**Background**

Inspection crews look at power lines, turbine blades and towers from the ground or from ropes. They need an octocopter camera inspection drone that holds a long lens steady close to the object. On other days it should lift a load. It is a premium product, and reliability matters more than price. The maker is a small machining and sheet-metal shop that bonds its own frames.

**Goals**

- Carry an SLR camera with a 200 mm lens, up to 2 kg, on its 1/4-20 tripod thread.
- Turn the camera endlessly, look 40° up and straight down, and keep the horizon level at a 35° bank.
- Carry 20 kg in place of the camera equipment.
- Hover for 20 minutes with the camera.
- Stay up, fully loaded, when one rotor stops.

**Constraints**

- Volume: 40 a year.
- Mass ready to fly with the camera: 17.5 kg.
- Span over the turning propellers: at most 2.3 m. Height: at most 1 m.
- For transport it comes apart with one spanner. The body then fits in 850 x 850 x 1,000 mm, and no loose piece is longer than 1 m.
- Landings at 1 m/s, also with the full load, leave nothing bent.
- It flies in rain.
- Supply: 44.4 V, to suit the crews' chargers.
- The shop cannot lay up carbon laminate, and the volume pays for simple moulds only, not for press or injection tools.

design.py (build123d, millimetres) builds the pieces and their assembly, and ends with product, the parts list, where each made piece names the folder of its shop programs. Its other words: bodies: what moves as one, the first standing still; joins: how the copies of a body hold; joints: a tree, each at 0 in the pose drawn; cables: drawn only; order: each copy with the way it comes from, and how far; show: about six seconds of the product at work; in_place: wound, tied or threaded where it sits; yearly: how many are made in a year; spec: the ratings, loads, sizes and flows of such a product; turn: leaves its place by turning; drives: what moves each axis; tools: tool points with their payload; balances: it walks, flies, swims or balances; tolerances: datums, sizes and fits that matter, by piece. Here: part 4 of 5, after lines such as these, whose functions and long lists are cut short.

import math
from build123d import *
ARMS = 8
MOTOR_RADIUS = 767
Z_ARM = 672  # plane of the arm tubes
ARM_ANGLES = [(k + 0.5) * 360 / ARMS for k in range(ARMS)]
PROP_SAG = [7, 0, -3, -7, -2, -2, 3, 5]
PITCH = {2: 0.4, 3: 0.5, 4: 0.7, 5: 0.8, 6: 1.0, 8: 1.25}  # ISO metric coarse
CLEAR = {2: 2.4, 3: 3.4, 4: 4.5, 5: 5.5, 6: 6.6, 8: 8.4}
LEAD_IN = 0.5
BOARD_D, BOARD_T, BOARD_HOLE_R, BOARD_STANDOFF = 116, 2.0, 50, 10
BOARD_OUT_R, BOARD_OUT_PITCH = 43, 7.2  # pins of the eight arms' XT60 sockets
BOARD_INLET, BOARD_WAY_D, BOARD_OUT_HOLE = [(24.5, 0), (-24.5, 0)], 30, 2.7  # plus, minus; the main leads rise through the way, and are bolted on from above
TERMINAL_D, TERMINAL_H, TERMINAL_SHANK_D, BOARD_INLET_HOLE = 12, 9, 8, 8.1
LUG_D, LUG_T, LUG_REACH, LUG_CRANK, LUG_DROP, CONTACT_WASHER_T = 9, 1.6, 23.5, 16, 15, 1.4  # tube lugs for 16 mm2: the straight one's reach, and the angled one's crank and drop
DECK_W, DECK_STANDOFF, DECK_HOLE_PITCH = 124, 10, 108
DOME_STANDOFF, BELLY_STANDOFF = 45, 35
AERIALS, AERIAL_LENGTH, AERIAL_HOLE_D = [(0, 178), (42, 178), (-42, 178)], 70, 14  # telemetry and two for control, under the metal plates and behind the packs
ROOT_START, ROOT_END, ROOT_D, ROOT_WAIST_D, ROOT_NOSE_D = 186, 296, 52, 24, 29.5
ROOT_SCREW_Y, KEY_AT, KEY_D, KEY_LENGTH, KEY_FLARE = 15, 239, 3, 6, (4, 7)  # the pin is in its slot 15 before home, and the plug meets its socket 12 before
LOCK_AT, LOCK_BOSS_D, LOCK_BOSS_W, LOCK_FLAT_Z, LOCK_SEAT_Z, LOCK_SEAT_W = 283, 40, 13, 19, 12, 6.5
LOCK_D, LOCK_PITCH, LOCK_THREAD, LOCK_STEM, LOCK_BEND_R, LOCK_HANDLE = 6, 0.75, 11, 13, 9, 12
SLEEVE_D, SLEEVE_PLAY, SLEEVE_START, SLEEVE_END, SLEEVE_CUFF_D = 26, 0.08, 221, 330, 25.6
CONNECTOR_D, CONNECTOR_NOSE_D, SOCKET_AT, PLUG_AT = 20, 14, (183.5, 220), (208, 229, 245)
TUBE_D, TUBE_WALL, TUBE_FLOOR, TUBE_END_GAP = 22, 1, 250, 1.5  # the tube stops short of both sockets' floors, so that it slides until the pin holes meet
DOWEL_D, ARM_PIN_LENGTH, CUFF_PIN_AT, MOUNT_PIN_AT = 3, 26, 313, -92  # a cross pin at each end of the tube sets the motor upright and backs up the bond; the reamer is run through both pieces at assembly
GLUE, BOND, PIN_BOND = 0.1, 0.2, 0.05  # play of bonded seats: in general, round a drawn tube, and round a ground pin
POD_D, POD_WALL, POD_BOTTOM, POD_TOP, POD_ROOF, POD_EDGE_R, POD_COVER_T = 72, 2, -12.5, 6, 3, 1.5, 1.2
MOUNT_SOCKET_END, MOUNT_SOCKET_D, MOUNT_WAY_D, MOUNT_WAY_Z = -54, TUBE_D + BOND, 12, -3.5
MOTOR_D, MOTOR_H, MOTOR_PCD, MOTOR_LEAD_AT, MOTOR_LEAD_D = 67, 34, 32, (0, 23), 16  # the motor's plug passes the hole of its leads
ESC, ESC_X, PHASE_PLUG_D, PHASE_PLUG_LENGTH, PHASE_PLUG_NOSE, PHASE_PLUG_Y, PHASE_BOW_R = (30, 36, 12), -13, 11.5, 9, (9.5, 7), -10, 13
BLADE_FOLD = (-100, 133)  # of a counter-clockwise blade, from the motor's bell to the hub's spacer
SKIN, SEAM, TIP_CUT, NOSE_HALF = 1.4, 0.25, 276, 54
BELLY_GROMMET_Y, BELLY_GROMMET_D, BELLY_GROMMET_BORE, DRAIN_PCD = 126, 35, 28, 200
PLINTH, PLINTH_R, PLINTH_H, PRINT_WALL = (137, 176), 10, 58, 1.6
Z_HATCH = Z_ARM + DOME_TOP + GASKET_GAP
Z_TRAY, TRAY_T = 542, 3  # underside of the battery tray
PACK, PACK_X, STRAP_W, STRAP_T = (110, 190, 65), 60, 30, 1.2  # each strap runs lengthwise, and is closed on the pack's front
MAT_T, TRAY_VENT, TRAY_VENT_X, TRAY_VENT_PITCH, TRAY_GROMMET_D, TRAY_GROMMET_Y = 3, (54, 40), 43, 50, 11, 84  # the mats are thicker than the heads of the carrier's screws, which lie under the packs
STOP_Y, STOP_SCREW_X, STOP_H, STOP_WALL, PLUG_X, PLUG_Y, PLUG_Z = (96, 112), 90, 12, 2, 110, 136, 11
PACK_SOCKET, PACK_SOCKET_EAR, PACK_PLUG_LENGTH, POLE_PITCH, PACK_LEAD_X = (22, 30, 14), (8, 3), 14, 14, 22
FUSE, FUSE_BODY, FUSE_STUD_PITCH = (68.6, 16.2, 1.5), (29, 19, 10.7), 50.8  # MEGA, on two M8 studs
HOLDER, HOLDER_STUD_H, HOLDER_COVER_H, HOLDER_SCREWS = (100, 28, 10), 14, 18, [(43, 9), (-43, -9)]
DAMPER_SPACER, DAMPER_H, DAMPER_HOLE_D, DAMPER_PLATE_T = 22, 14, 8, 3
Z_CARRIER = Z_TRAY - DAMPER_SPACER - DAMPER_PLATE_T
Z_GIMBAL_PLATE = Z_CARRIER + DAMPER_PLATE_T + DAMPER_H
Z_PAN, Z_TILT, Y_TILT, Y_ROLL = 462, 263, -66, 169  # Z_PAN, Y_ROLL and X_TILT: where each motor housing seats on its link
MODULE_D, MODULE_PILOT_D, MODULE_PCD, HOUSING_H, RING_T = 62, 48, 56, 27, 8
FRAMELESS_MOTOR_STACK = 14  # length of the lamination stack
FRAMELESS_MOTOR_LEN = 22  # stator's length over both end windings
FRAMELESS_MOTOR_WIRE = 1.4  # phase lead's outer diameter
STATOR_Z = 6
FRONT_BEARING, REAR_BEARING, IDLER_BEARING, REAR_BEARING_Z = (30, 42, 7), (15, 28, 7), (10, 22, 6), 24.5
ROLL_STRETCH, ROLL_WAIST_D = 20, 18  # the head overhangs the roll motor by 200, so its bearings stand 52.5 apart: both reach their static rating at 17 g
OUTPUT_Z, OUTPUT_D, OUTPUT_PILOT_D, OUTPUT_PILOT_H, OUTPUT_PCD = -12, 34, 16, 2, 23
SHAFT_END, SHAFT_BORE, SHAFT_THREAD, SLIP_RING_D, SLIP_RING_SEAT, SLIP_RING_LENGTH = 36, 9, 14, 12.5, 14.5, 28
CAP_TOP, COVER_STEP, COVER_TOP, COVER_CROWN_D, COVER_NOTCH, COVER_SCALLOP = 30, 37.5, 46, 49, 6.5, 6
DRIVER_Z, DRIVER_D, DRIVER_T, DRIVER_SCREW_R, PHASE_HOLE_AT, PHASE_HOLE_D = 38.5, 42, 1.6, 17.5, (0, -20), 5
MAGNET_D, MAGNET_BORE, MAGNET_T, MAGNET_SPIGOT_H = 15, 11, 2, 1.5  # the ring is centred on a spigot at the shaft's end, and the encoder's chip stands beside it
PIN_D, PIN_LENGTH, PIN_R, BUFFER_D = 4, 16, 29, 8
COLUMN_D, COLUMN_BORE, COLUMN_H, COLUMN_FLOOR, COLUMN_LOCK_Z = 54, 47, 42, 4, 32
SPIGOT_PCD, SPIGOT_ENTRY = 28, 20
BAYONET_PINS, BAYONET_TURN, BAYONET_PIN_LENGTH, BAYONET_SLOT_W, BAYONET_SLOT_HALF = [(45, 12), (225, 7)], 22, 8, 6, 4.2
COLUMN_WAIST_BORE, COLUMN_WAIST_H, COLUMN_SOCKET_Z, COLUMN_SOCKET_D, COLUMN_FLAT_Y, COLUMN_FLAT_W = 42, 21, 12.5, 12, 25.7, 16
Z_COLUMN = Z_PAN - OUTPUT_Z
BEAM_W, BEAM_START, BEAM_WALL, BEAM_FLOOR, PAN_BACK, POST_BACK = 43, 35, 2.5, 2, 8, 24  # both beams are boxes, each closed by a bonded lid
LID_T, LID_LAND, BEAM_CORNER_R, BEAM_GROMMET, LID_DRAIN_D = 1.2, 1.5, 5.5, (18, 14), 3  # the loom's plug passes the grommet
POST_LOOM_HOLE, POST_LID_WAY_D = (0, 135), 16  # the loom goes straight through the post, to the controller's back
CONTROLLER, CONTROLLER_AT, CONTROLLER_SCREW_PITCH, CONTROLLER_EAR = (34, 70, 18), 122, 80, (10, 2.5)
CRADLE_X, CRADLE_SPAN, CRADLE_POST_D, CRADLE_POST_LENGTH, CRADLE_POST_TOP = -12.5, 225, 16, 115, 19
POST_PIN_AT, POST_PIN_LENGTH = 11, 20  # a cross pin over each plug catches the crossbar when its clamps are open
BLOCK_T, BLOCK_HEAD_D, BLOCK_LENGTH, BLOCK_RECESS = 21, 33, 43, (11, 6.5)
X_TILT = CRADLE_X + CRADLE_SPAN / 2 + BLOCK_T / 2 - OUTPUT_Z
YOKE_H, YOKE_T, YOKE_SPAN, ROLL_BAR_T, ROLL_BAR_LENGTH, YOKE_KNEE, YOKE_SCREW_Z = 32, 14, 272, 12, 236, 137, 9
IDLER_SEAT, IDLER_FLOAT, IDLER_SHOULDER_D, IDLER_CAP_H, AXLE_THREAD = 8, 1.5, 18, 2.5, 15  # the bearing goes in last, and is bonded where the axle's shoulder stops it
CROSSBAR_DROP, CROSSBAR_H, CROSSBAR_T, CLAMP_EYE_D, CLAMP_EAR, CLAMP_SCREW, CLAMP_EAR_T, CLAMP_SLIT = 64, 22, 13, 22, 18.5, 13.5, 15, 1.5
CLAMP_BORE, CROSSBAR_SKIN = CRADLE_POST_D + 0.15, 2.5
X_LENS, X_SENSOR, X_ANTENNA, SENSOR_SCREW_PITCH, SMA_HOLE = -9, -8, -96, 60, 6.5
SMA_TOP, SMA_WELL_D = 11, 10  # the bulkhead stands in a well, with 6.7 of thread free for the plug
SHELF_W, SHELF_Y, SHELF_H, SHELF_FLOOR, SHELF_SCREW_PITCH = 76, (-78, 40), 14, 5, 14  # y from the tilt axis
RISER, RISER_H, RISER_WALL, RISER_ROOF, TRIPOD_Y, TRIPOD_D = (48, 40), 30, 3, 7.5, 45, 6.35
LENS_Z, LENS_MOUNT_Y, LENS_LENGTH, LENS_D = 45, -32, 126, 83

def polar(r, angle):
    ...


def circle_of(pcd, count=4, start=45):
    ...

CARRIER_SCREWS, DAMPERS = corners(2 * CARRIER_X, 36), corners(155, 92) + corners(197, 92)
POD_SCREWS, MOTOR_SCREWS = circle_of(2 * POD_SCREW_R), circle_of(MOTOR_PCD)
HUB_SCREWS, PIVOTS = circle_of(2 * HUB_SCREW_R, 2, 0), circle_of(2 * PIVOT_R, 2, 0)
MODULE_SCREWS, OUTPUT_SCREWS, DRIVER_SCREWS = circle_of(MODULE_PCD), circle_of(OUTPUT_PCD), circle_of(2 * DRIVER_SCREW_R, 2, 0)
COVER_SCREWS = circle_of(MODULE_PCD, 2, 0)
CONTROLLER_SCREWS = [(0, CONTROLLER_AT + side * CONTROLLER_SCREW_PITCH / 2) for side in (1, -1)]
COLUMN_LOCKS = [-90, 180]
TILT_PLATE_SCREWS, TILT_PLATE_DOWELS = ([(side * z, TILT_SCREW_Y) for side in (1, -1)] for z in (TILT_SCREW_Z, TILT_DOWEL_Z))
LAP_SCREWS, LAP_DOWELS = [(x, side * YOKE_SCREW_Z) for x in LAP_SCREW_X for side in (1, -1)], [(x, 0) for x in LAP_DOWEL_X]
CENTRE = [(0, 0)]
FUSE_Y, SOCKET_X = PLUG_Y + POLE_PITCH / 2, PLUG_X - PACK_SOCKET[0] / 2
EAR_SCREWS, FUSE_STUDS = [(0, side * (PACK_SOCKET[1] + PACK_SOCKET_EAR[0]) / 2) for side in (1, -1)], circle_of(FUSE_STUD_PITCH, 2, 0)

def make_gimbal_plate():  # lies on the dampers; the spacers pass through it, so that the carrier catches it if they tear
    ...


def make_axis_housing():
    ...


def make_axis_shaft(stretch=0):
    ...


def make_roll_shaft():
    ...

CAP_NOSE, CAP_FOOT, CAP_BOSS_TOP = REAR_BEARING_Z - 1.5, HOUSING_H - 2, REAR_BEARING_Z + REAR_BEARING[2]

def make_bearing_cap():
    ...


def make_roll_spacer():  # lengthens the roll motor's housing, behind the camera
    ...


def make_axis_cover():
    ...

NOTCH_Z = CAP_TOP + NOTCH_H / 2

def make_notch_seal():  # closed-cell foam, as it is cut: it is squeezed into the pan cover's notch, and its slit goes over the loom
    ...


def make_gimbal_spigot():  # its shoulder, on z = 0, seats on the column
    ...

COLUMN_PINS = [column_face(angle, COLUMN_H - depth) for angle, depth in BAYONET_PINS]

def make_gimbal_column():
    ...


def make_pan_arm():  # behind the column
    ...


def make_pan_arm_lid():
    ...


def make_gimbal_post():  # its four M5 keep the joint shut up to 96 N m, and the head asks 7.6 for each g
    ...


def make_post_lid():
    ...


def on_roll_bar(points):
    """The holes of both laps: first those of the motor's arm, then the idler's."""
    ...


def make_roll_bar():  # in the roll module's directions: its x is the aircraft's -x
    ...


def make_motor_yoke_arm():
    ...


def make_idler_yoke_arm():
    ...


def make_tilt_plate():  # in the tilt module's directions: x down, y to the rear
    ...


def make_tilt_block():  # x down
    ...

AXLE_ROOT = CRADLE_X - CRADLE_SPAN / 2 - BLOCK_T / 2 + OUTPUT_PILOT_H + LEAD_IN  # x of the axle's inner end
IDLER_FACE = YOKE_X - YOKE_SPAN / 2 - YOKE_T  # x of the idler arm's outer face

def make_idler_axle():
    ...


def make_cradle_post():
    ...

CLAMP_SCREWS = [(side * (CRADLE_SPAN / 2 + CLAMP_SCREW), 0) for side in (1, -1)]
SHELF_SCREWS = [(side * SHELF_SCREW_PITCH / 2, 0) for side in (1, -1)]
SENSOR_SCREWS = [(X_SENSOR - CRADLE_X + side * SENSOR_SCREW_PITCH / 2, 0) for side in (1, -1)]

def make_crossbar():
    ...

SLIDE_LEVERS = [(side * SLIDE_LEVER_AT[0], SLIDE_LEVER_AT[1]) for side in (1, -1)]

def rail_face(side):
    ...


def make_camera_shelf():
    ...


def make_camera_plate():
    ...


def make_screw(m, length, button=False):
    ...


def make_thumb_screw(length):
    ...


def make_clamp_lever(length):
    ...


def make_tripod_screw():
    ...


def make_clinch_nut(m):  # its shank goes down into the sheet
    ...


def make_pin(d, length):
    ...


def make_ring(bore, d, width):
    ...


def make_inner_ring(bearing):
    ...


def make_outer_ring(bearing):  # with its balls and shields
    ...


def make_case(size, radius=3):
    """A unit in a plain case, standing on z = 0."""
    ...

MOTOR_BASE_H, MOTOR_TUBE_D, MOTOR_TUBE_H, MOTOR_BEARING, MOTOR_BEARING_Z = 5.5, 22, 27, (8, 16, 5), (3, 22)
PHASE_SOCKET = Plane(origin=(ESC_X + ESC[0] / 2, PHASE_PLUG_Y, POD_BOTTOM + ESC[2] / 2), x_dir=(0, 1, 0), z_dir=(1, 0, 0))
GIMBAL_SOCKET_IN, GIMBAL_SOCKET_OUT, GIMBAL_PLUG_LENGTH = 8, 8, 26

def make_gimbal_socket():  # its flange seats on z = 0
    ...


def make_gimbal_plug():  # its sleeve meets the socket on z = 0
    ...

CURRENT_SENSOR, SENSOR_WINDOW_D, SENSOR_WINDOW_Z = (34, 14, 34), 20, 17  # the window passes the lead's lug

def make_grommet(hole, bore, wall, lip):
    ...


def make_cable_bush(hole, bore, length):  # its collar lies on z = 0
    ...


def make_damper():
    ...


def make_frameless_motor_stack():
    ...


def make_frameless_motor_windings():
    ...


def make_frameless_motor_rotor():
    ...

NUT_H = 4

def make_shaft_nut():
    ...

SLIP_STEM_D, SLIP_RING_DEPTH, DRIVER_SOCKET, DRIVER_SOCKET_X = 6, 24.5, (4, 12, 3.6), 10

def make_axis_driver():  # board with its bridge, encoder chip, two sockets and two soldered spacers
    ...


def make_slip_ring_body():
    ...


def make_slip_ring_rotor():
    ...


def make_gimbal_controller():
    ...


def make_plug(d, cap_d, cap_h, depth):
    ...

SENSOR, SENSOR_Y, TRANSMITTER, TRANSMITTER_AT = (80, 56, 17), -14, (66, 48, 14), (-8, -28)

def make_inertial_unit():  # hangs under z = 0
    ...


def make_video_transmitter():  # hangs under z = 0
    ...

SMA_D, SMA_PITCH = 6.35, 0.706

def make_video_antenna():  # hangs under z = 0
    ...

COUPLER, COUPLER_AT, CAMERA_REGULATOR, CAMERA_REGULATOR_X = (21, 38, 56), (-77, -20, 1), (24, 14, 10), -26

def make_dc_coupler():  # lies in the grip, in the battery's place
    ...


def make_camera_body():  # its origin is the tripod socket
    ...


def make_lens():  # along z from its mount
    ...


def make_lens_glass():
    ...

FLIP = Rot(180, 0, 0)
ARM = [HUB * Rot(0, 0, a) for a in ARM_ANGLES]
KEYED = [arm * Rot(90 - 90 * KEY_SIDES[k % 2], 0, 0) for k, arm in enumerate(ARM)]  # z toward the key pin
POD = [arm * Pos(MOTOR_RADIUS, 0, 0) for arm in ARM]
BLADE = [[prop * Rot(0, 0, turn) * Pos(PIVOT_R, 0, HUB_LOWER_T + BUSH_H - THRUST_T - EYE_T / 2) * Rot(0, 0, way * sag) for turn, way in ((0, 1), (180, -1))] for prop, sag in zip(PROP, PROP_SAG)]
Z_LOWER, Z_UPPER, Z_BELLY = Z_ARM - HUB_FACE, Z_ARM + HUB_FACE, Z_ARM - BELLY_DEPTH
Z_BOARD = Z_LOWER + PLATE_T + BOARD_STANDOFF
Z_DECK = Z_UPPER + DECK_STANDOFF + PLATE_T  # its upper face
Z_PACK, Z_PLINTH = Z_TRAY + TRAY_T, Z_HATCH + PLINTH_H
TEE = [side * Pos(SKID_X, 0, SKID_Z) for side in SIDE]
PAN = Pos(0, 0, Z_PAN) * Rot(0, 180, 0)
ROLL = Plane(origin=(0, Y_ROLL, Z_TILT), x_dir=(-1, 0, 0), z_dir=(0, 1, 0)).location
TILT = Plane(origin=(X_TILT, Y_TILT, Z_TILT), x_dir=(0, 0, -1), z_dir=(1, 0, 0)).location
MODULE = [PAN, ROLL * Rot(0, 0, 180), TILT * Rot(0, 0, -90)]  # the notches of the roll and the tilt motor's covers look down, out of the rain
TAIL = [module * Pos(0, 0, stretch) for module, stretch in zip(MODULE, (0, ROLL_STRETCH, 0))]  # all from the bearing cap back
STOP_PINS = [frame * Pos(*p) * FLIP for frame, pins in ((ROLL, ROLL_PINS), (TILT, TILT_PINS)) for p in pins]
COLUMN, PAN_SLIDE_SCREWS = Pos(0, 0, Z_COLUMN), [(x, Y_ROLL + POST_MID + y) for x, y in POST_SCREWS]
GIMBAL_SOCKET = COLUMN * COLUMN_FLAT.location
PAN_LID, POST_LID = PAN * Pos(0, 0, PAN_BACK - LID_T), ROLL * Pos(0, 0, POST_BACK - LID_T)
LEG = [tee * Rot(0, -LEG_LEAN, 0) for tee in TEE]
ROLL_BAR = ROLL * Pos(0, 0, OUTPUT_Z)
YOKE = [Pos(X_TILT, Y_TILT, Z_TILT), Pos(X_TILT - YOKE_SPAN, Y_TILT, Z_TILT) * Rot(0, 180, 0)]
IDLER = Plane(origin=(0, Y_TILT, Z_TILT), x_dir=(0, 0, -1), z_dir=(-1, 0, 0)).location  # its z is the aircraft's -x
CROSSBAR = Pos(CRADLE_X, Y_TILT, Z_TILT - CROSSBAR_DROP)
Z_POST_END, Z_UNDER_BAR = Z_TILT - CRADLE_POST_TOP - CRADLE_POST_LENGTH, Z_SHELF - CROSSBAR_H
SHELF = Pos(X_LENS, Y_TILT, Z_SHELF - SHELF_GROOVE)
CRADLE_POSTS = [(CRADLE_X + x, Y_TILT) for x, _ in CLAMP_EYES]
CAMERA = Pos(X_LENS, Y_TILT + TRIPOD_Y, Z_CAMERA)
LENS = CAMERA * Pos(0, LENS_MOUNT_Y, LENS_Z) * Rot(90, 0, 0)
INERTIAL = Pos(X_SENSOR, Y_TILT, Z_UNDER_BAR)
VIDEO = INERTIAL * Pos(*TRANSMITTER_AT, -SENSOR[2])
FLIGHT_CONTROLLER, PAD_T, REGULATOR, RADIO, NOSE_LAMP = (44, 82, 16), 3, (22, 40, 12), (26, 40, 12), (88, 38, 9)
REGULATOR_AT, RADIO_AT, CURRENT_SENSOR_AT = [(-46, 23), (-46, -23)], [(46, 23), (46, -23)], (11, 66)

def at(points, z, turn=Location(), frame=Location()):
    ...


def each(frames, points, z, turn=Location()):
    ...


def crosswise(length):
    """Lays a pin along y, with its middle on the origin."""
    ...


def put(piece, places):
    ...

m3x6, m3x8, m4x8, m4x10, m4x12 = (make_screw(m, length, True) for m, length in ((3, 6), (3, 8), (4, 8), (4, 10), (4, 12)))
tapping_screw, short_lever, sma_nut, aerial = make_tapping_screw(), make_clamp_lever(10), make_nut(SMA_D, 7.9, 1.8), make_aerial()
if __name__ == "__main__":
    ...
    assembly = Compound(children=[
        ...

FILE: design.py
        *put(make_damper(), at(DAMPERS, Z_CARRIER + DAMPER_PLATE_T)),  # Damper
        Pos(0, 0, Z_GIMBAL_PLATE) * make_gimbal_plate(),  # Gimbal plate-1
        COLUMN * Pos(0, 0, COLUMN_H) * make_gimbal_spigot(),  # Gimbal spigot-1
        *put(m4x10, at(circle_of(SPIGOT_PCD), Z_GIMBAL_PLATE + DAMPER_PLATE_T)),  # Spigot screw, thread lock
        COLUMN * make_gimbal_column(),  # Gimbal column-1
        *put(make_pin(PIN_D, BAYONET_PIN_LENGTH), [COLUMN * face.location * FLIP for face in COLUMN_PINS]),  # Bayonet pin
        GIMBAL_SOCKET * make_gimbal_socket(),  # Gimbal socket-1
        GIMBAL_SOCKET * Pos(0, 0, GIMBAL_SOCKET_OUT) * make_gimbal_plug(),  # Gimbal plug-1
        *put(short_lever, [COLUMN * Rot(0, 0, a) * Plane.YZ.offset(COLUMN_D / 2).location * Pos(0, COLUMN_LOCK_Z) * Rot(0, 0, turn) for a, turn in zip(COLUMN_LOCKS, (-15, 180))]),  # Column lever
        *put(make_screw(3, 12), at(OUTPUT_SCREWS, Z_COLUMN + COLUMN_FLOOR)),  # Column screw, thread lock
        *put(make_axis_housing(), MODULE),  # Axis housing
        *put(make_frameless_motor_stack(), each(MODULE, CENTRE, STATOR_Z)),  # Axis stator
        *put(make_frameless_motor_windings(), each(MODULE, CENTRE, STATOR_Z)),  # Axis windings
        *put(make_frameless_motor_rotor(), each(MODULE, CENTRE, STATOR_Z)),  # Axis rotor
        *put(make_axis_shaft(), MODULE[::2]),  # Axis shaft
        MODULE[1] * make_roll_shaft(),  # Roll shaft-1
        MODULE[1] * make_roll_spacer(),  # Roll spacer-1
        *put(make_inner_ring(FRONT_BEARING), each(MODULE, CENTRE, -RING_T)),  # Front bearing inner ring
        *put(make_outer_ring(FRONT_BEARING), each(MODULE, CENTRE, -RING_T)),  # Front bearing outer ring
        *put(make_inner_ring(REAR_BEARING), each(TAIL, CENTRE, REAR_BEARING_Z)),  # Rear bearing inner ring
        *put(make_outer_ring(REAR_BEARING), each(TAIL, CENTRE, REAR_BEARING_Z)),  # Rear bearing outer ring
        *put(make_bearing_cap(), TAIL),  # Bearing cap
        *put(make_cable_bush(PHASE_HOLE_D, 3.6, CAP_TOP - CAP_FOOT), each(TAIL, [PHASE_HOLE_AT], CAP_TOP)),  # Phase lead bush
        *put(make_shaft_nut(), each(TAIL, CENTRE, CAP_BOSS_TOP)),  # Shaft nut, thread lock
        *put(make_ring(MAGNET_BORE, MAGNET_D, MAGNET_T), each(TAIL, CENTRE, SHAFT_END)),  # Encoder magnet
        *put(make_axis_driver(), each(TAIL, CENTRE, DRIVER_Z)),  # Axis driver with encoder
        *put(make_screw(2, 14), each(TAIL, DRIVER_SCREWS, DRIVER_Z + DRIVER_T)),  # Driver screw
        *put(make_axis_cover(), TAIL),  # Axis cover
        *put(make_screw(2, 10), each(TAIL, COVER_SCREWS, COVER_STEP)),  # Axis cover screw
        *put(make_screw(3, 35), each(TAIL[::2], MODULE_SCREWS, CAP_TOP)),  # Module screw, thread lock
        *put(make_screw(3, 35 + ROLL_STRETCH), at(MODULE_SCREWS, CAP_TOP, frame=TAIL[1])),  # Roll module screw, thread lock
        PAN * Pos(0, MODULE_D / 2 - 1, NOTCH_Z) * Rot(90, 0, 0) * make_notch_seal(),  # Notch seal-1
        PAN * make_slip_ring_body(),  # Slip ring body-1
        PAN * make_slip_ring_rotor(),  # Slip ring rotor-1
        PAN * make_pan_arm(),  # Pan arm-1
        ROLL * make_gimbal_post(),  # Gimbal post-1
        PAN_LID * make_pan_arm_lid(),  # Pan arm lid-1
        POST_LID * make_post_lid(),  # Post lid-1
        ROLL * Pos(*POST_LOOM_HOLE, -RING_T) * make_grommet(*BEAM_GROMMET, BEAM_FLOOR, 1.2),  # Post grommet-1
        *put(make_clinch_nut(3), at(CONTROLLER_SCREWS, 0, FLIP, POST_LID)),  # Controller nut
        *put(make_ring(5.3, 10, 1), at(PAN_SLIDE_SCREWS, Z_PAN + RING_T)),  # Pan slide washer
        *put(make_screw(5, 25), at(PAN_SLIDE_SCREWS, Z_PAN + RING_T + 1)),  # Pan slide screw
        ROLL * Pos(0, CONTROLLER_AT, POST_BACK) * make_gimbal_controller(),  # Gimbal controller-1
        *put(m3x6, at(CONTROLLER_SCREWS, POST_BACK + CONTROLLER_EAR[1], frame=ROLL)),  # Controller screw
        *put(make_pin(PIN_D, PIN_LENGTH), STOP_PINS),  # Stop pin
        *put(make_ring(PIN_D - BOND, BUFFER_D, PIN_LENGTH - RING_T), each(STOP_PINS, CENTRE, RING_T)),  # Stop buffer
        ROLL_BAR * make_roll_bar(),  # Roll bar-1
        ROLL_BAR * Pos(0, 0, -ROLL_BAR_T) * FLIP * make_cable_bush(SHAFT_BORE, 6, ROLL_BAR_T + 2),  # Roll cable bush-1
        *put(make_screw(3, 20), at(OUTPUT_SCREWS, -ROLL_BAR_T, FLIP, ROLL_BAR)),  # Roll screw, thread lock
        YOKE[0] * make_motor_yoke_arm(),  # Motor yoke arm-1
        YOKE[1] * make_idler_yoke_arm(),  # Idler yoke arm-1
        *put(m4x12, at(on_roll_bar(LAP_SCREWS), -ROLL_BAR_T, FLIP, ROLL_BAR)),  # Yoke screw, thread lock
        *put(make_pin(DOWEL_D, ROLL_BAR_T), at(on_roll_bar(LAP_DOWELS), 0, FLIP, ROLL_BAR)),  # Yoke dowel
        *put(make_screw(4, 20), at(TILT_PLATE_SCREWS, YOKE_T, frame=TILT)),  # Tilt plate screw, thread lock
        *put(make_pin(DOWEL_D, 2 * RING_T), at(TILT_PLATE_DOWELS, -RING_T, frame=TILT)),  # Tilt plate dowel
        TILT * make_tilt_plate(),  # Tilt plate-1
        *put(make_tilt_block(), [TILT * Pos(0, 0, OUTPUT_Z), IDLER * Pos(0, 0, OUTPUT_PILOT_H + LEAD_IN - AXLE_ROOT)]),  # Tilt block
        *put(make_screw(3, 30), at(OUTPUT_SCREWS, OUTPUT_Z - BLOCK_T, FLIP, TILT)),  # Tilt screw, thread lock
        TILT * Pos(0, 0, OUTPUT_Z - BLOCK_T + BLOCK_RECESS[1]) * FLIP * make_cable_bush(CLEAR[6], 5, BLOCK_T - BLOCK_RECESS[1] - OUTPUT_PILOT_H - LEAD_IN),  # Tilt cable bush-1
        IDLER * Pos(0, 0, -AXLE_ROOT) * make_idler_axle(),  # Idler axle-1
        IDLER * Pos(0, 0, OUTPUT_PILOT_H + LEAD_IN - AXLE_ROOT - BLOCK_T + BLOCK_RECESS[1]) * FLIP * make_screw(6, 25),  # Axle screw, thread lock-1
        IDLER * Pos(0, 0, -IDLER_FACE - IDLER_SEAT) * make_inner_ring(IDLER_BEARING),  # Idler bearing inner ring-1
        IDLER * Pos(0, 0, -IDLER_FACE - IDLER_SEAT) * make_outer_ring(IDLER_BEARING),  # Idler bearing outer ring-1
        IDLER * Pos(0, 0, -IDLER_FACE) * make_plug(IDLER_BEARING[1], 25, IDLER_CAP_H, 1.5),  # Idler cap-1
        *put(make_cradle_post(), at(CRADLE_POSTS, Z_POST_END)),  # Cradle post
        *put(make_plug(CRADLE_POST_D - 2 * TUBE_WALL, 20, 4, 8), at(CRADLE_POSTS, Z_POST_END, FLIP)),  # Post plug
        *put(make_pin(DOWEL_D, POST_PIN_LENGTH), at(CRADLE_POSTS, Z_POST_END + POST_PIN_AT, crosswise(POST_PIN_LENGTH))),  # Post pin
        CROSSBAR * make_crossbar(),  # Crossbar-1
        *put(make_clamp_lever(14), at(CLAMP_SCREWS, CLAMP_EAR_T / 2, Rot(0, 0, -90), CROSSBAR * Plane.XZ.location)),  # Crossbar lever
        SHELF * make_camera_shelf(),  # Camera shelf-1
        *put(m4x12, at(SHELF_SCREWS, SHELF_FLOOR, frame=SHELF)),  # Shelf screw, thread lock
        SHELF * Pos(0, 0, SHELF_FLOOR) * make_camera_plate(),  # Camera plate-1
        *put(short_lever, [SHELF * Pos(*p) * FLIP * Rot(0, 0, turn) for p, turn in zip(SLIDE_LEVERS, (60, 180))]),  # Slide lever
        SHELF * rail_face(1).location * Pos(0, 0, 2) * make_thumb_screw(10),  # Slide thumb screw-1
        SHELF * rail_face(-1).location * Pos(0, 0, 2) * make_screw(3, 10),  # Slide gib screw, thread lock-1
        CAMERA * Pos(0, 0, -RISER_ROOF) * FLIP * make_tripod_screw(),  # Tripod screw-1
        CAMERA * make_camera_body(),  # Camera body-1
        CAMERA * make_dc_coupler(),  # DC coupler-1
        LENS * make_lens(),  # Camera lens-1
        LENS * Pos(0, 0, LENS_LENGTH - 9) * make_lens_glass(),  # Lens glass-1
        INERTIAL * make_inertial_unit(),  # Inertial unit-1
        INERTIAL * Pos(CAMERA_REGULATOR_X, SENSOR_Y + SENSOR[1] / 2, -SENSOR[2] / 2) * Rot(-90, 0, 0) * make_case(CAMERA_REGULATOR),  # Camera regulator-1
        *put(make_screw(3, 20), at([(CRADLE_X + x, Y_TILT) for x, _ in SENSOR_SCREWS], Z_UNDER_BAR - SENSOR[2] + 3.5, FLIP)),  # Inertial unit screw
        VIDEO * make_video_transmitter(),  # Video transmitter-1
        Pos(X_ANTENNA, Y_TILT, Z_UNDER_BAR) * make_video_antenna(),  # Video antenna-1
        Pos(X_ANTENNA, Y_TILT, Z_UNDER_BAR + CROSSBAR_SKIN) * sma_nut,  # Antenna nut-1
    ])


# ================================================================ product
def made(folder, material, finish, **more):
    return {"folder": folder, "material": material, "finish": finish, **more}


def bought(name, material, finish, grams, **more):
    return {"bought": name, "material": material, "finish": finish, "grams": grams, **more}


def screw(name):
    return {"bought": name, "finish": "black stainless steel"}


def thread(male, d, start, end, pitch=None):
    return {"male": male, "d": d, "pitch": pitch or PITCH[d], "from": list(start), "to": list(end)}


def standoff(length):
    depth = min(length / 2, 9)
    return bought(f"hexagon standoff M3 x {length}, female-female, aluminium", "aluminium", "black anodised", round(0.052 * length, 1),
                  threads=[thread(False, 3, (0, 0, 0), (0, 0, depth)), thread(False, 3, (0, 0, length), (0, 0, length - depth))])


def lever(length):
    return bought(f"mini indexing clamping lever M4 x {length}", "aluminium, stainless stud", "#b5182b anodised", 4, threads=[thread(True, 4, (0, 0, 0), (0, 0, -length))])


def thumb_screw(kind, length, grams):
    return bought(f"{kind} screw M3 x {length}, with collar", "stainless steel", "black stainless steel", grams, threads=[thread(True, 3, (0, 0, 0), (0, 0, -length))])


def aerial_unit(band):
    return bought(f"whip antenna {band} with SMA bulkhead", "plastic", "black plastic", 7, threads=[thread(True, SMA_D, (0, 0, SMA_TOP), (0, 0, 0), SMA_PITCH)])


def sma_panel_nut():
    return bought("thin panel nut 1/4-36, hexagon 7.9, 1.8 thick, brass", "brass", "nickel", 0.39, threads=[thread(False, SMA_D, (0, 0, 0), (0, 0, 1.8), SMA_PITCH)])


def fits(datums, *seats):
    """Bearing seats, in the js and JS bands, are the finer faces."""
    return {"general": "ISO 2768-mK", "datums": [list(p) for p in datums], "features": [{"at": list(p), "size": band, "ra": 0.8 if band[0] in "jJ" else 1.6} for p, band in seats]}


def one(name, k=0):
    return f"{name}-{k + 1}"


def some(name, count, k=0, skip=0):
    """The k-th set of so many copies."""
    return [one(name, skip + k * count + i) for i in range(count)]


def point(frame, *p):
    return [round(v, 2) for v in (frame * Pos(*p)).position]


def way(frame, *d):
    return [round(v, 5) for v in ((frame * Pos(*d)).position - frame.position).normalized()]


def step(copies, direction=None, travel=40):
    copies = [copies] if isinstance(copies, str) else copies
    return {"put": copies, "from": list(direction), "travel": travel} if direction else {"put": copies}


def group(name, steps, direction=None, travel=40):
    return [{"group": name, "steps": steps}, step("@" + name, direction, travel)]


ABOVE, BELOW, FRONT, REAR, RIGHT, LEFT = (0, 0, 1), (0, 0, -1), (0, -1, 0), (0, 1, 0), (1, 0, 0), (-1, 0, 0)
ALU, BLACK, TUBE_FINISH, GLOSS = "aluminium 6061-T6", "black anodised", "#2b2b2e anodised", "#0b0b0d gloss paint"
ROTOR_MOTOR = "brushless outrunner motor 6012, 170 KV, 50 V 37 A, shaft 4"
AXIS_MOTOR = "frameless torque motor 50 x 14, bore 26, 0.42 N m"
BLADE_PAIR = "folding carbon propeller blade 21.4 x 9.2 inch, of a balanced pair"
PACK_CONNECTOR = "anti-spark battery connector 180 A, 300 A peak, with mounting ears"
GIMBAL_CONNECTOR = "sealed push-pull connector M12 x 1, L-coded, 5 poles of 16 A"
FUSE_HOLDER_UNIT = "covered holder for a MEGA fuse, two M8 studs 50.8 apart"
SLIP_RING = "capsule slip ring 12.4 x 28, 18 ways of 2 A"
SLR = "50 megapixel SLR camera with 200 mm f/2.8 lens and 8 V DC coupler"
ROTORS = [f"rotor {k + 1}" for k in range(ARMS)]


def blades(k):
    return some("Propeller blade CCW" if k % 2 else "Propeller blade CW", 2, k // 2)


def thrust_washers(k, upper):
    return some("Blade thrust washer", 2, k + upper * ARMS)


def rotor_copies(k):
    return [one(n, k) for n in ("Motor bell", "Propeller hub", "Propeller clamp plate")] + [
        c for n in ("Hub spacer", "Pivot bush", "Blade disc spring", "Blade shim", "Hub screw, thread lock", "Pivot screw, thread lock") for c in some(n, 2, k)] + thrust_washers(k, 0) + thrust_washers(k, 1)


def fold(k, i):
    return f"blade {k + 1}{'ab'[i]}"


def fold_joint(k, i):
    """A blade's pivot: the disc spring holds it where it is put, and it flies straight when the rotor turns."""
    ends = BLADE_FOLD if k % 2 else [-end for end in BLADE_FOLD[::-1]]
    return {"name": fold(k, i), "type": "hinge", "on": ROTORS[k], "moves": fold(k, i), "at": point(BLADE[k][i], 0, 0, 0), "axis": [0, 0, 1],
            "range": [end + STRAIGHT[fold(k, i)] for end in ends], "holds_by": [thrust_washers(k, 0)[i], blades(k)[i]]}


STRAIGHT = {fold(k, i): way * PROP_SAG[k] for k in range(ARMS) for i, way in enumerate((-1, 1))}


SHAFTS = ["Axis shaft-1", "Roll shaft-1", "Axis shaft-2"]
MODULE_SCREW_SETS = [some("Module screw, thread lock", 4), some("Roll module screw, thread lock", 4), some("Module screw, thread lock", 4, 1)]


def housing_side(k):
    names = ("Axis housing", "Axis stator", "Axis windings", "Front bearing outer ring", "Rear bearing outer ring", "Bearing cap", "Phase lead bush", "Axis driver with encoder", "Axis cover")
    return [one(n, k) for n in names] + some("Driver screw", 2, k) + some("Axis cover screw", 2, k) + MODULE_SCREW_SETS[k]


def shaft_side(k):
    return [SHAFTS[k]] + [one(n, k) for n in ("Axis rotor", "Front bearing inner ring", "Rear bearing inner ring", "Shaft nut, thread lock", "Encoder magnet")]


def arm_steps(k):
    """The arm's lead comes on its controller: it is drawn through the tube as the cover goes on, and then gets its plug."""
    out, inward = way(ARM[k], 1, 0, 0), way(ARM[k], -1, 0, 0)
    cover = [step(one("Pod cover", k)), step([one("Speed controller", k), one("Tip lamp", k)], ABOVE), step(one("Motor plug", k), out, 10)]
    steps = [step(one("Arm tube", k)), step(one("Root sleeve", k), inward, 90), step(one("Motor mount", k), out, 70),
             step(some("Arm pin", 2, k), way(ARM[k], 0, 1, 0)), step(one("Motor lead bush", k), BELOW),
             step([one("Motor base", k), one("Motor stator", k), one("Motor bell", k), *some("Motor bearing", 2, k)], ABOVE), step(some("Motor screw, thread lock", 4, k), BELOW),
             *group(f"pod cover {k + 1}", cover, BELOW, 20), step(some("Pod screw, thread lock", 4, k), BELOW), step(one("Arm plug", k), inward),
             step(one("Propeller hub", k), ABOVE), step(some("Hub spacer", 2, k) + some("Pivot bush", 2, k), ABOVE), step(some("Blade disc spring", 2, k), ABOVE),
             step(some("Blade shim", 2, k), ABOVE), step(thrust_washers(k, 0), ABOVE), step(blades(k), ABOVE), step(thrust_washers(k, 1), ABOVE), step(one("Propeller clamp plate", k), ABOVE),
             step(some("Hub screw, thread lock", 2, k) + some("Pivot screw, thread lock", 2, k), ABOVE)]
    return [*group(f"arm {k + 1}", steps, out, 100), *group(f"lock {k + 1}", [step(one("Arm lock", k)), step(one("Lock jam nut", k), BELOW)], ABOVE)]


def root_steps(k):
    inward = way(ARM[k], -1, 0, 0)
    return group(f"root {k + 1}", [step(one("Root block", k)), step(one("Key pin", k), way(KEYED[k], 0, 0, 1)), step(one("Arm socket", k), inward, 45),
                                   step(some("Socket screw, thread lock", 2, k), inward)], ABOVE)


def leg_steps(k):
    down, ends = way(LEG[k], 0, 0, -1), [way(TEE[k], 0, y, 0) for y in (-1, 1)]
    return [step(one("Leg bracket", k)), step(one("Leg", k), down, 70), step(one("Gear bolt", k), FRONT, 50), step(one("Gear nut", k), REAR), step(one("Skid tee", k), down, 80),
            step(one("Skid", k), FRONT, 480), *(step(one("Skid bush", 2 * k + i), end, 240) for i, end in enumerate(ends)), step(some("Skid screw, thread lock", 2, k), ABOVE),
            *(step(one("Foot", 2 * k + i), end) for i, end in enumerate(ends))]


def module_steps(k):
    rear, front = way(MODULE[k], 0, 0, 1), way(MODULE[k], 0, 0, -1)
    rings = lambda name: [one(f"{name} bearing {ring} ring", k) for ring in ("inner", "outer")]
    steps = [step(one("Axis housing", k)), step([one("Axis stator", k), one("Axis windings", k)], rear), step(rings("Front"), front), step(SHAFTS[k], front, 80),
             step(one("Axis rotor", k), rear, 60), *[step("Roll spacer-1", rear)] * (k == 1), step(one("Bearing cap", k), rear), step(one("Phase lead bush", k), rear),
             step(rings("Rear"), rear), step(one("Shaft nut, thread lock", k), rear), step(one("Encoder magnet", k), rear),
             *[step(["Slip ring body-1", "Slip ring rotor-1"], front, 60)] * (k == 0), step(one("Axis driver with encoder", k), rear), step(some("Driver screw", 2, k), rear)]
    return [*group(f"module {k + 1}", steps, rear), step(MODULE_SCREW_SETS[k], rear, 60), step(one("Axis cover", k), rear), step(some("Axis cover screw", 2, k), rear)]


def cable(d, finish, frame, *stops):
    """Each stop is a point and a direction in the frame; a body's name or another frame between them holds from there on."""
    body, through = "frame", []
    for stop in stops:
        if isinstance(stop, str):
            body = stop
        elif isinstance(stop, Location):
            frame = stop
        else:
            through.append([body, point(frame, *stop[0]), way(frame, *stop[1])])
    return {"d": d, "finish": finish, "through": through}


RED, DARK, WORLD, DECK = "red silicone", "black silicone", Location(), Pos(0, 0, Z_DECK)
BOARD_TOP = Z_BOARD + BOARD_T - Z_ARM
THREE_LEADS = circle_of(4.2, 3, 90)  # side by side in a bore of 8


def arm_lead_coil(turns=5, radius=5.7):
    """Between the cross pins, which it passes under, the arm's lead lies in a loose coil: 40 of slack for lowering the pod's cover."""
    quarters = 4 * turns
    advance = (MOTOR_RADIUS + MOUNT_PIN_AT - CUFF_PIN_AT) / (quarters + 2)
    stops = []
    for q in range(1, quarters):
        y, z = polar(radius, 90 * q - 90)
        stops.append(((CUFF_PIN_AT + (q + 1) * advance, y, z), (2 * advance / math.pi, -z, y)))
    return [((CUFF_PIN_AT, 0, -radius), RIGHT), *stops, ((MOTOR_RADIUS + MOUNT_PIN_AT, 0, -radius), RIGHT)]

def phase_bow(outward, up):
    """A motor's lead, so far from the middle of the three: from the plug round the pod's outer half, and up into the motor."""
    centre, z = Vector(PHASE_SOCKET.origin.X + PHASE_PLUG_LENGTH, PHASE_PLUG_Y + PHASE_BOW_R), PHASE_SOCKET.origin.Z
    to_hole = Vector(MOTOR_LEAD_AT) - centre
    leave = math.degrees(math.atan2(to_hole.Y, to_hole.X) - math.acos(PHASE_BOW_R / to_hole.length))
    stops = [((*tuple(centre + polar(PHASE_BOW_R + outward, a))[:2], z + up), (*polar(1, a + 90), 0)) for a in (-90, -40, 10, leave)]
    hole, ahead = Vector(MOTOR_LEAD_AT) + polar(outward, leave), Vector(polar(1, leave + 90))
    rise = [(tuple(hole - ahead * up + (0, 0, height)), ABOVE) for height in (z + PHASE_BOW_R, POD_TOP + 8)]
    return [*stops, (tuple(hole - ahead * PHASE_BOW_R + (0, 0, z + up)), tuple(ahead)), *rise]


def arm_cables(k):
    end = 1 if k < ARMS / 2 else -1  # the flight controller's end that this arm's signal leaves from
    x = 9 * math.cos(math.radians(ARM_ANGLES[k]))
    return [
        *(cable(3.5, colour, ARM[k], ((BOARD_OUT_R, side * BOARD_OUT_PITCH / 2, BOARD_TOP + 4), RIGHT), ((BOARD_D / 2 + 20, side * BOARD_OUT_PITCH / 2, BOARD_TOP + 4), RIGHT),
                ((ROOT_START - 15, side * 3.5, -2), RIGHT), ((SOCKET_AT[0], side * 3.5, -2), RIGHT)) for side, colour in ((1, RED), (-1, DARK))),
        cable(1.6, "white pvc", DECK, ((x, end * FLIGHT_CONTROLLER[1] / 2, 10), (0, end, 0)), ((x, end * 52, -1), (0, end * 0.4, -1)), ((x, end * 68, -9), (0, end, -0.1)),
              ((1.3 * x, end * 80, -13), (x / 24, end, -1)), ((2.4 * x, end * 96, -22), (x / 6, end, 0)), ARM[k], ((ROOT_START - 25, 0, 5), RIGHT), ((SOCKET_AT[0], 0, 5), RIGHT)),
        cable(8, DARK, ARM[k], ((PLUG_AT[2], 0, 0), RIGHT), *arm_lead_coil(), POD[k], ((MOUNT_SOCKET_END, 0, MOUNT_WAY_Z - 1), RIGHT), ((ESC_X - ESC[0] / 2, 0, MOUNT_WAY_Z - 2), RIGHT)),
        *(cable(3.5, DARK, POD[k], *phase_bow(*offset)) for offset in THREE_LEADS),
        *(cable(1, colour, POD[k], *(((x, y, POD_BOTTOM + 1), RIGHT) for x in (ESC_X + ESC[0] / 2, POD_D / 2 - 5))) for y, colour in ((1, RED), (-1, DARK))),
    ]


MAIN_BEND, Z_POLES, FRONT_POLE, REAR_POLE = 25, Z_PACK + PLUG_Z, PLUG_Y - POLE_PITCH / 2, FUSE_Y


def pack_lead(side, pole):
    """Both packs are alike, with plus (pole 1) on the right, and their plugs face each other: the right pack's plus and the left one's minus come to the front poles."""
    x, y, end, z = side * PACK_X + pole * PACK_LEAD_X, FRONT_POLE if pole == side else REAR_POLE, PLUG_X + PACK_PLUG_LENGTH, Z_POLES + 2 * MAIN_BEND
    return cable(8, RED if pole > 0 else DARK, WORLD, ((x, PACK[1] / 2, z), REAR), *(((at_x, y, z), (side, 0, 0)) for at_x in (x + side * (y - PACK[1] / 2), side * end)),
                 ((side * (end + MAIN_BEND), y, z - MAIN_BEND), BELOW), ((side * end, y, Z_POLES), (-side, 0, 0)))


def pack_cables(side):
    """The front poles feed the board, plus from the right and minus from the left; the fuse joins the rear poles, the right pack's minus to the left one's plus."""
    inward, back, y, z_run = (-side, 0, 0), side * (PLUG_X - PACK_SOCKET[0]), FRONT_POLE - 6, Z_BELLY + SKIN + SENSOR_WINDOW_Z
    x_grommet, x_run, x_lug = side * 9.5, side * CURRENT_SENSOR_AT[0], side * (BOARD_INLET[0][0] - LUG_CRANK)
    return [
        pack_lead(side, 1), pack_lead(side, -1),
        cable(8, RED if side > 0 else DARK, WORLD, ((back, FRONT_POLE, Z_POLES), inward), ((x_grommet + side * MAIN_BEND, y, Z_POLES), inward), ((x_grommet, y, Z_POLES + MAIN_BEND), ABOVE),
              ((x_grommet, BELLY_GROMMET_Y, z_run - MAIN_BEND), ABOVE), ((x_grommet, BELLY_GROMMET_Y - MAIN_BEND, z_run), FRONT), ((x_run, CURRENT_SENSOR_AT[1], z_run), FRONT),
              ((x_lug, MAIN_BEND, z_run), FRONT), ((x_lug, 0, Z_BOARD + BOARD_T + TERMINAL_H - LUG_DROP), ABOVE)),
        cable(8, DARK if side > 0 else RED, WORLD, *(((x, REAR_POLE, Z_POLES), inward) for x in (back, side * (FUSE_STUD_PITCH / 2 + LUG_REACH)))),
    ]


def gimbal_lead(k, colour, *start):
    """One of the three leads that go down through the belly and the tray to the gimbal's plug."""
    (x, y), y_belly, z = THREE_LEADS[k], BELLY_GROMMET_Y + 9, Z_COLUMN + COLUMN_SOCKET_Z
    plug_end = COLUMN_FLAT_Y + GIMBAL_SOCKET_OUT + GIMBAL_PLUG_LENGTH
    return cable(3.5, colour, *start, WORLD, ((x, y_belly + y, Z_LOWER), BELOW), ((x, y_belly + y, Z_BELLY - 4), BELOW), ((x, TRAY_GROMMET_Y + y, Z_PACK + 6), BELOW),
                 ((x, TRAY_GROMMET_Y + y, Z_TRAY - 25), BELOW), ((x, plug_end, z - y), FRONT))


def service_loop(x, radius=22, pitch=6):
    """A loose turn in the plinth, which lets the hatch come 130 off before its leads are unplugged."""
    stops = []
    for q in range(5):
        y, z = polar(radius, 90 * q)
        stops.append(((x + pitch * (q / 4 - 1), y - radius, Z_HATCH + PLINTH_H / 2 + z), (0, -z, y)))
    return stops


def aerial_lead(k, *start):
    x, y = AERIALS[k]
    return cable(1.8, DARK, DECK, *start, WORLD, ((x, y - 22, Z_UPPER - 7), (0, 1, -0.4)), ((x, y, Z_LOWER + SMA_TOP), BELOW))


def shaft_leads(y, colour):
    """One side of the flat looms, so far from their middle: the slip ring's tail, and those from each driver's upper socket through the roll and the tilt shaft."""
    z, socket = DRIVER_Z + DRIVER_T, DRIVER_SOCKET_X - DRIVER_SOCKET[0] / 2
    start = ((socket, y, z + 2.9), LEFT), ((3.8, y, z + 2.9), LEFT), ((0, y, z - 0.9), BELOW)
    return [
        cable(0.8, colour, PAN, "pan", ((0, y, z), ABOVE), *(((x, y, z + 2.9), RIGHT) for x in (2.9, socket))),
        cable(1.1, colour, TAIL[1], "pan", *start, MODULE[1], "roll", ((0, y, OUTPUT_Z - ROLL_BAR_T - 1), BELOW), Pos(0, 0, Z_TILT - y), ((10, Y_ROLL - 33, 0), RIGHT), ((62, Y_ROLL - 31, 12), (1, 0, 0.3)),
              ((96, Y_ROLL - 45, 19), (1, -0.7, 0)), ((138, Y_TILT + 130, 18), (0.2, -1, -0.3)), ((141, Y_TILT + 85, 2), (0.1, -1, -0.4)), ((X_TILT + NOTCH_Z, Y_TILT + 9, -42), FRONT),
              TAIL[2], ((y, 33, NOTCH_Z), FRONT), ((y, 19.5, NOTCH_Z), FRONT)),
        cable(1.1, colour, TAIL[2], "roll", *start, ((*polar(y, 135), 0), BELOW), TILT, "tilt", ((0, y, OUTPUT_Z - BLOCK_T), BELOW), Pos(0, Y_TILT + y, 0), ((81, 10, Z_TILT - 12), (0.2, 0.6, -1)),
              ((108, 18, Z_TILT - 48), BELOW),  # this bow behind the post lets the crossbar down to the post pins
              ((74, 12, Z_UNDER_BAR + 4), LEFT), INERTIAL, ((SENSOR[0] / 2 + 14, 8 + y, -5), (-1, 0, -0.3)), ((SENSOR[0] / 2, 6 + y, -6), LEFT)),
    ]


def module_cables(k, body):
    winding = STATOR_Z + (FRAMELESS_MOTOR_STACK + FRAMELESS_MOTOR_LEN) / 2
    leads = [(PHASE_HOLE_AT[0] + x, PHASE_HOLE_AT[1] + y) for x, y in circle_of(1.8, 3, 90)]
    return [cable(FRAMELESS_MOTOR_WIRE, DARK, MODULE[k], body, ((*lead, winding), ABOVE), TAIL[k], ((*lead, DRIVER_Z), ABOVE)) for lead in leads]


product = {
    "name": "Octocopter camera inspection drone",
    "yearly": 40,
    "balances": True,
    "pieces": {
        "Lower plate": made("lower_plate", ALU, BLACK),
        "Upper plate": made("upper_plate", ALU, BLACK),
        "Hub web": made("hub_web", ALU, BLACK),
        "Leg block": made("leg_block", ALU, BLACK),
        "Avionics deck": made("avionics_deck", ALU, BLACK),
        "Distribution board": made("distribution_board", "FR4", "green"),
        "Root block": made("root_block", ALU, BLACK, threads=[thread(False, LOCK_D, (LOCK_AT, 0, LOCK_FLAT_Z), (LOCK_AT, 0, SLEEVE_D / 2), LOCK_PITCH)]),
        "Root sleeve": made("root_sleeve", ALU, BLACK),
        "Arm lock": made("arm_lock", "stainless steel 304", "black stainless steel", threads=[thread(True, LOCK_D, (0, 0, 0), (0, 0, LOCK_THREAD), LOCK_PITCH)]),
        "Arm tube": made("arm_tube", "aluminium 7075-T6", TUBE_FINISH),
        "Motor mount": made("motor_mount", "aluminium A356", "black paint"),  # the foundry heat-treats the casting to T6 before it is milled
        "Pod cover": made("pod_cover", ALU, BLACK),
        "Propeller hub": made("propeller_hub", "aluminium 7075-T6", BLACK),
        "Propeller clamp plate": made("propeller_clamp_plate", "aluminium 7075-T6", BLACK),
        "Dome": made("dome", "ASA", GLOSS),
        "Belly": made("belly", "ASA", GLOSS),
        "Nose window": made("nose_window", "acrylic", "#dcdcdc plastic"),
        "Hatch gasket": made("hatch_gasket", "foam", "black"),
        "Tower gasket": made("tower_gasket", "foam", "black"),
        "Plinth": made("plinth", "PA12", GLOSS),
        "Tower": made("tower", "PA12", GLOSS),
        "Battery tray": made("battery_tray", "aluminium 7075-T6", BLACK),
        "Tray post": made("tray_post", ALU, BLACK),
        "Pack mat": made("pack_mat", "foam", "black"),
        "Pack stop": made("pack_stop", "PA12", "black plastic"),
        "Damper carrier": made("damper_carrier", ALU, BLACK),
        "Gimbal plate": made("gimbal_plate", "aluminium 7075-T6", BLACK),
        "Leg bracket": made("leg_bracket", ALU, BLACK),
        "Leg": made("leg", "aluminium 7075-T6", TUBE_FINISH),
        "Skid": made("skid", "aluminium 7075-T6", TUBE_FINISH),
        "Brace": made("brace", ALU, TUBE_FINISH),
        "Skid tee": made("skid_tee", "aluminium A356", "black paint"),  # the foundry heat-treats the casting to T6 before it is bored
        "Skid bush": made("skid_bush", "rubber EPDM", "black rubber"),
        "Foot": made("foot", "rubber EPDM", "black rubber"),
        "Gimbal spigot": made("gimbal_spigot", ALU, BLACK),
        "Gimbal column": made("gimbal_column", ALU, BLACK, threads=[thread(False, COLUMN_SOCKET_D, (0, COLUMN_FLAT_Y, COLUMN_SOCKET_Z), (0, COLUMN_WAIST_BORE / 2, COLUMN_SOCKET_Z), 1)]),
        "Axis housing": made("axis_housing", ALU, BLACK),
        "Axis shaft": made("axis_shaft", "aluminium 7075-T6", "aluminium"),
        "Roll shaft": made("roll_shaft", "aluminium 7075-T6", "aluminium"),
        "Roll spacer": made("roll_spacer", ALU, BLACK),
        "Notch seal": made("notch_seal", "foam", "black"),
        "Bearing cap": made("bearing_cap", ALU, BLACK),
        "Axis cover": made("axis_cover", ALU, BLACK),
        "Pan arm": made("pan_arm", ALU, BLACK),
        "Gimbal post": made("gimbal_post", ALU, BLACK),
        "Pan arm lid": made("pan_arm_lid", ALU, BLACK),
        "Post lid": made("post_lid", ALU, BLACK),
        "Roll bar": made("roll_bar", ALU, BLACK),
        "Motor yoke arm": made("motor_yoke_arm", ALU, BLACK),
        "Idler yoke arm": made("idler_yoke_arm", ALU, BLACK),
        "Tilt plate": made("tilt_plate", ALU, BLACK),
        "Tilt block": made("tilt_block", ALU, BLACK),
        "Idler axle": made("idler_axle", ALU, BLACK),
        "Cradle post": made("cradle_post", ALU, TUBE_FINISH),
        "Crossbar": made("crossbar", ALU, BLACK),
        "Camera shelf": made("camera_shelf", ALU, BLACK),
        "Camera plate": made("camera_plate", ALU, BLACK),
        "Motor base": bought(ROTOR_MOTOR, "aluminium 7075", BLACK, 32, threads=[thread(False, 4, (*p, 0), (*p, MOTOR_BASE_H)) for p in MOTOR_SCREWS]),
        "Motor stator": bought(ROTOR_MOTOR, "copper on silicon steel", "copper", 124),
        "Motor bearing": bought(ROTOR_MOTOR, "stainless bearing steel", "steel", 4),
        "Motor bell": bought(ROTOR_MOTOR, "aluminium, steel and magnets", BLACK, 86, threads=[thread(False, 3, (*p, MOTOR_H), (*p, MOTOR_H - 6)) for p in HUB_SCREWS]),
        "Propeller blade CW": bought(BLADE_PAIR + ", clockwise", "carbon-epoxy laminate", "#33373c plastic", 22),
        "Propeller blade CCW": bought(BLADE_PAIR + ", counter-clockwise", "carbon-epoxy laminate", "#33373c plastic", 22),
        "Speed controller": bought("potted three-phase speed controller 100 V 60 A, with motor socket", "potted board", "black plastic", 36),
        "Motor plug": bought("keyed round plug, 3 poles of 60 A", "PA6, gilt brass", "black plastic", 3),
        "Tip lamp": bought("LED position lamp 5 V 0.5 W", "polycarbonate", "#d8d8d8 plastic", 1),
        "Arm socket": bought("keyed round socket with flange, 2 power poles 40 A and 2 signal poles", "PA6, gilt brass", "black plastic", 11),
        "Arm plug": bought("keyed round plug, 2 power poles 40 A and 2 signal poles", "PA6, gilt brass", "black plastic", 8),
        "Hub spacer": bought("aluminium round spacer M3 x 6, plain, outside 6", "aluminium", "plain aluminium", 0.33),
        "Pivot bush": bought("stainless steel round spacer M4 x 6, ground, outside 8", "stainless steel 303", "stainless steel", 1.7),
        "Blade disc spring": bought("disc spring DIN 2093 C 16 x 8.2 x 0.4, 0.9 high when free, 140 N", "stainless spring steel 1.4310", "stainless steel", 0.47, flexible=True),
        "Blade thrust washer": bought("polymer thrust washer 8 x 15 x 0.5, self-lubricating", "filled polyamide", "dark grey plastic", 0.09),
        "Blade shim": bought("shim ring 8 x 14 x 0.2, stainless, DIN 988", "stainless steel", "stainless steel", 0.16),
        "Lock jam nut": screw(f"ISO4035 M{LOCK_D}x{LOCK_PITCH}"), "Pan slide washer": screw("ISO7089 M5"), "Hatch washer": {"bought": "NYLON M3", "finish": "black plastic"},
        "Main fuse": bought("MEGA bolt-down fuse 300 A 70 V", "PPA, tinned copper", "black plastic", 12),
        "Fuse holder": bought(FUSE_HOLDER_UNIT, "PA66, steel studs", "black plastic", 48, threads=[thread(True, 8, (*p, HOLDER[2] + HOLDER_STUD_H), (*p, HOLDER[2])) for p in FUSE_STUDS]),
        "Fuse cover": bought(FUSE_HOLDER_UNIT, "PA66", "black plastic", 10),
        "Fuse lug": bought("tube lug 16 mm2, M8", "copper", "tin", 5),
        "Fuse nut": {"bought": "ISO4032 M8"},
        "Board lug": bought("tube lug 16 mm2, M6, angled 90 degrees, with insulated barrel", "copper", "tin", 5),
        "Board terminal": bought("solder-in terminal bush M6, 12 x 9, shank 8", "brass", "tin", 7, threads=[thread(False, 6, (0, 0, TERMINAL_H), (0, 0, -BOARD_T - 1))]),
        "Terminal washer": bought("contact washer 6.4 x 14 x 1.4, as tightened flat", "spring steel", "zinc", 1.3),
        "Gimbal fuse": bought("in-line fuse holder with a 3 A 32 V mini blade fuse", "PVC, tinned brass", "black plastic", 6),
        "Battery pack": bought("lithium polymer battery pack 6S 22.2 V 24 Ah 25 C, with protection and thermistor", "lithium polymer cells", "#1c1c1e plastic", 2850),
        "Battery strap": bought("hook and loop battery strap 30 x 600", "webbing", "black", 12, flexible=True),
        "Pack socket": bought(PACK_CONNECTOR, "PA6, gilt brass", "black plastic", 18),
        "Pack plug": bought(PACK_CONNECTOR, "PA6, gilt brass", "black plastic", 18),
        "Gimbal socket": bought(GIMBAL_CONNECTOR, "brass, PEEK", "black", 10, threads=[thread(True, COLUMN_SOCKET_D, (0, 0, 0), (0, 0, -GIMBAL_SOCKET_IN), 1)]),
        "Gimbal plug": bought(GIMBAL_CONNECTOR, "brass, PEEK", "black", 14),
        "Current sensor": bought("Hall current sensor 300 A, 5 V, window 20", "plastic", "blue plastic", 26),
        "Flight controller": bought("flight controller 5 V 3 W with gyros, accelerometers and barometer", "plastic", "dark grey plastic", 70),
        "Controller pad": bought("self-adhesive damping pad 44 x 82 x 3", "foam", "grey", 2),
        "Avionics regulator": bought("step-down regulator module 100 V to 5 V 5 A", "aluminium", "aluminium", 20),
        "Payload regulator": bought("step-down regulator module 100 V to 15 V 6 A", "aluminium", "aluminium", 22),
        "Telemetry radio": bought("telemetry radio 920 MHz 5 V 1 W", "plastic", "black plastic", 18),
        "Control receiver": bought("radio control receiver 2.4 GHz 5 V 0.5 W", "plastic", "black plastic", 12),
        "Telemetry aerial": aerial_unit("920 MHz"), "Control aerial": aerial_unit("2.4 GHz"), "Aerial nut": sma_panel_nut(),
        "Satellite receiver": bought("GNSS receiver with compass 5 V 0.5 W", "plastic", "white plastic", 36),
        "Arming button": bought("sealed push button 8 mm, arming switch, 5 V", "plastic", "black plastic", 3),
        "Nose lamp": bought("LED panel lamp 15 V 2 W", "polycarbonate", "white plastic", 20),
        "Belly grommet": bought("rubber grommet for a 35 mm hole, 35 x 28", "rubber EPDM", "black rubber", 3),
        "Tray grommet": bought("rubber grommet for a 11 mm hole, 11 x 8", "rubber EPDM", "black rubber", 0.4),
        "Post grommet": bought("rubber grommet for a 18 mm hole, 18 x 14, 2 mm sheet", "rubber EPDM", "black rubber", 0.7),
        "Stop buffer": bought("rubber tube 4 x 8, cut to length", "rubber EPDM", "black rubber", 0.35),
        **{name: bought("self-adhesive rubber strip 12 x 1.5, cut to length", "rubber EPDM", "black rubber", 3.6, flexible=True) for name in ("Rim lip", "Nose lip")},
        "Motor lead bush": bought("rubber cable bush 16 x 14", "rubber EPDM", "black rubber", 0.3),
        "Phase lead bush": bought("rubber cable bush 5 x 3.6", "rubber EPDM", "black rubber", 0.1),
        "Roll cable bush": bought("rubber cable bush 9 x 6", "rubber EPDM", "black rubber", 0.5),
        "Tilt cable bush": bought("rubber cable bush 6.6 x 5", "rubber EPDM", "black rubber", 0.4),
        "Damper": bought("silicone ball damper 19 x 14 for 8 mm holes, 70 Shore A, 25 N", "silicone", "black rubber", 2.4),
        "Axis stator": bought(AXIS_MOTOR, "laminated silicon steel", "steel", 69.3),
        "Axis windings": bought(AXIS_MOTOR, "copper, potted", "copper", 43),
        "Axis rotor": bought(AXIS_MOTOR, "steel ring with neodymium magnets", "nickel", 48.8),
        "Front bearing inner ring": bought("thin section bearing 30 x 42 x 7, radial, 2.9 kN", "bearing steel", "ground steel", 10.2),
        "Front bearing outer ring": bought("thin section bearing 30 x 42 x 7, radial, 2.9 kN", "bearing steel", "ground steel", 14.8),
        "Rear bearing inner ring": {"bought": "BEARING 6902"},
        "Rear bearing outer ring": {"bought": "BEARING 6902"},
        "Idler bearing inner ring": {"bought": "BEARING 6900"},
        "Idler bearing outer ring": {"bought": "BEARING 6900"},
        "Shaft nut, thread lock": bought("slotted round lock nut M14 x 1", "stainless steel", "stainless steel", 4.5, threads=[thread(False, SHAFT_THREAD, (0, 0, 0), (0, 0, NUT_H), 1)]),
        "Encoder magnet": bought("ring magnet 15 x 11 x 2, N50M, diametric", "neodymium", "nickel", 1.2),
        "Axis driver with encoder": bought("gimbal motor driver board 60 V 6 A, 15 A peak, with absolute magnetic encoder, conformally coated", "glass-epoxy board", "green", 9),
        "Slip ring body": bought(SLIP_RING, "plastic, gold contacts", "black plastic", 7),
        "Slip ring rotor": bought(SLIP_RING, "plastic, gold contacts", "brass", 4),
        "Gimbal controller": bought("three-axis gimbal controller 15 V 2 W", "plastic", "black plastic", 38),
        "Inertial unit": bought("gimbal inertial sensor and shutter interface 15 V 1 W", "plastic", "black plastic", 45),
        "Video transmitter": bought("video transmitter 5.7 GHz 15 V 6 W, HDMI input", "aluminium", "#d9d9d9 paint", 60),
        "Video antenna": bought("dipole antenna 5.7 GHz with SMA bulkhead", "plastic", "black plastic", 16, threads=[thread(True, SMA_D, (0, 0, SMA_TOP), (0, 0, 0), SMA_PITCH)]),
        "Antenna nut": sma_panel_nut(),
        "Camera body": bought(SLR, "magnesium alloy", "#1a1a1c plastic", 930, threads=[thread(False, TRIPOD_D, (0, 0, 0), (0, 0, 7), 1.27)]),
        "DC coupler": bought(SLR, "plastic", "black plastic", 22),
        "Camera regulator": bought("potted step-down regulator 15 V to 8 V 3 A", "potted board", "black plastic", 8),
        "Camera lens": bought(SLR, "plastic and glass", "#151517 plastic", 700),
        "Lens glass": bought(SLR, "glass", "#20191c gloss", 65),
        "Tripod screw": bought("camera screw 1/4-20 x 12", "stainless steel", "stainless steel", 5, threads=[thread(True, TRIPOD_D, (0, 0, 0), (0, 0, -12), 1.27)]),
        "Idler cap": bought("rubber blanking plug 22", "rubber EPDM", "black rubber", 2),
        "Post plug": bought("rubber tube plug 16 x 1", "rubber EPDM", "black rubber", 2.5),
        "Column lever": lever(10), "Slide lever": lever(10), "Crossbar lever": lever(14),
        "Hatch thumb screw": thumb_screw("wing", 16, 3), "Slide thumb screw": thumb_screw("knurled thumb", 10, 4),
        "Board standoff": standoff(BOARD_STANDOFF), "Deck standoff": standoff(DECK_STANDOFF), "Dome standoff": standoff(DOME_STANDOFF),
        "Belly standoff": standoff(BELLY_STANDOFF), "Carrier standoff": standoff(DAMPER_SPACER),
        **{name: {"bought": f"ISO2338 {d}x{length}"} for name, d, length in (
            ("Key pin", KEY_D, KEY_LENGTH), ("Arm pin", DOWEL_D, ARM_PIN_LENGTH), ("Post pin", DOWEL_D, POST_PIN_LENGTH), ("Yoke dowel", DOWEL_D, ROLL_BAR_T),
            ("Tilt plate dowel", DOWEL_D, 2 * RING_T), ("Bayonet pin", PIN_D, BAYONET_PIN_LENGTH))},
        "Payload nut": {"bought": "CLINCH M6"}, "Controller nut": {"bought": "CLINCH M3"}, "Gear nut": screw("ISO10511 M4"),
        "Stop pin": bought(f"hardened dowel pin {PIN_D} m6 x {PIN_LENGTH}, steel, ISO 8734", "hardened steel, 60 HRC", "ground steel", 1.58),
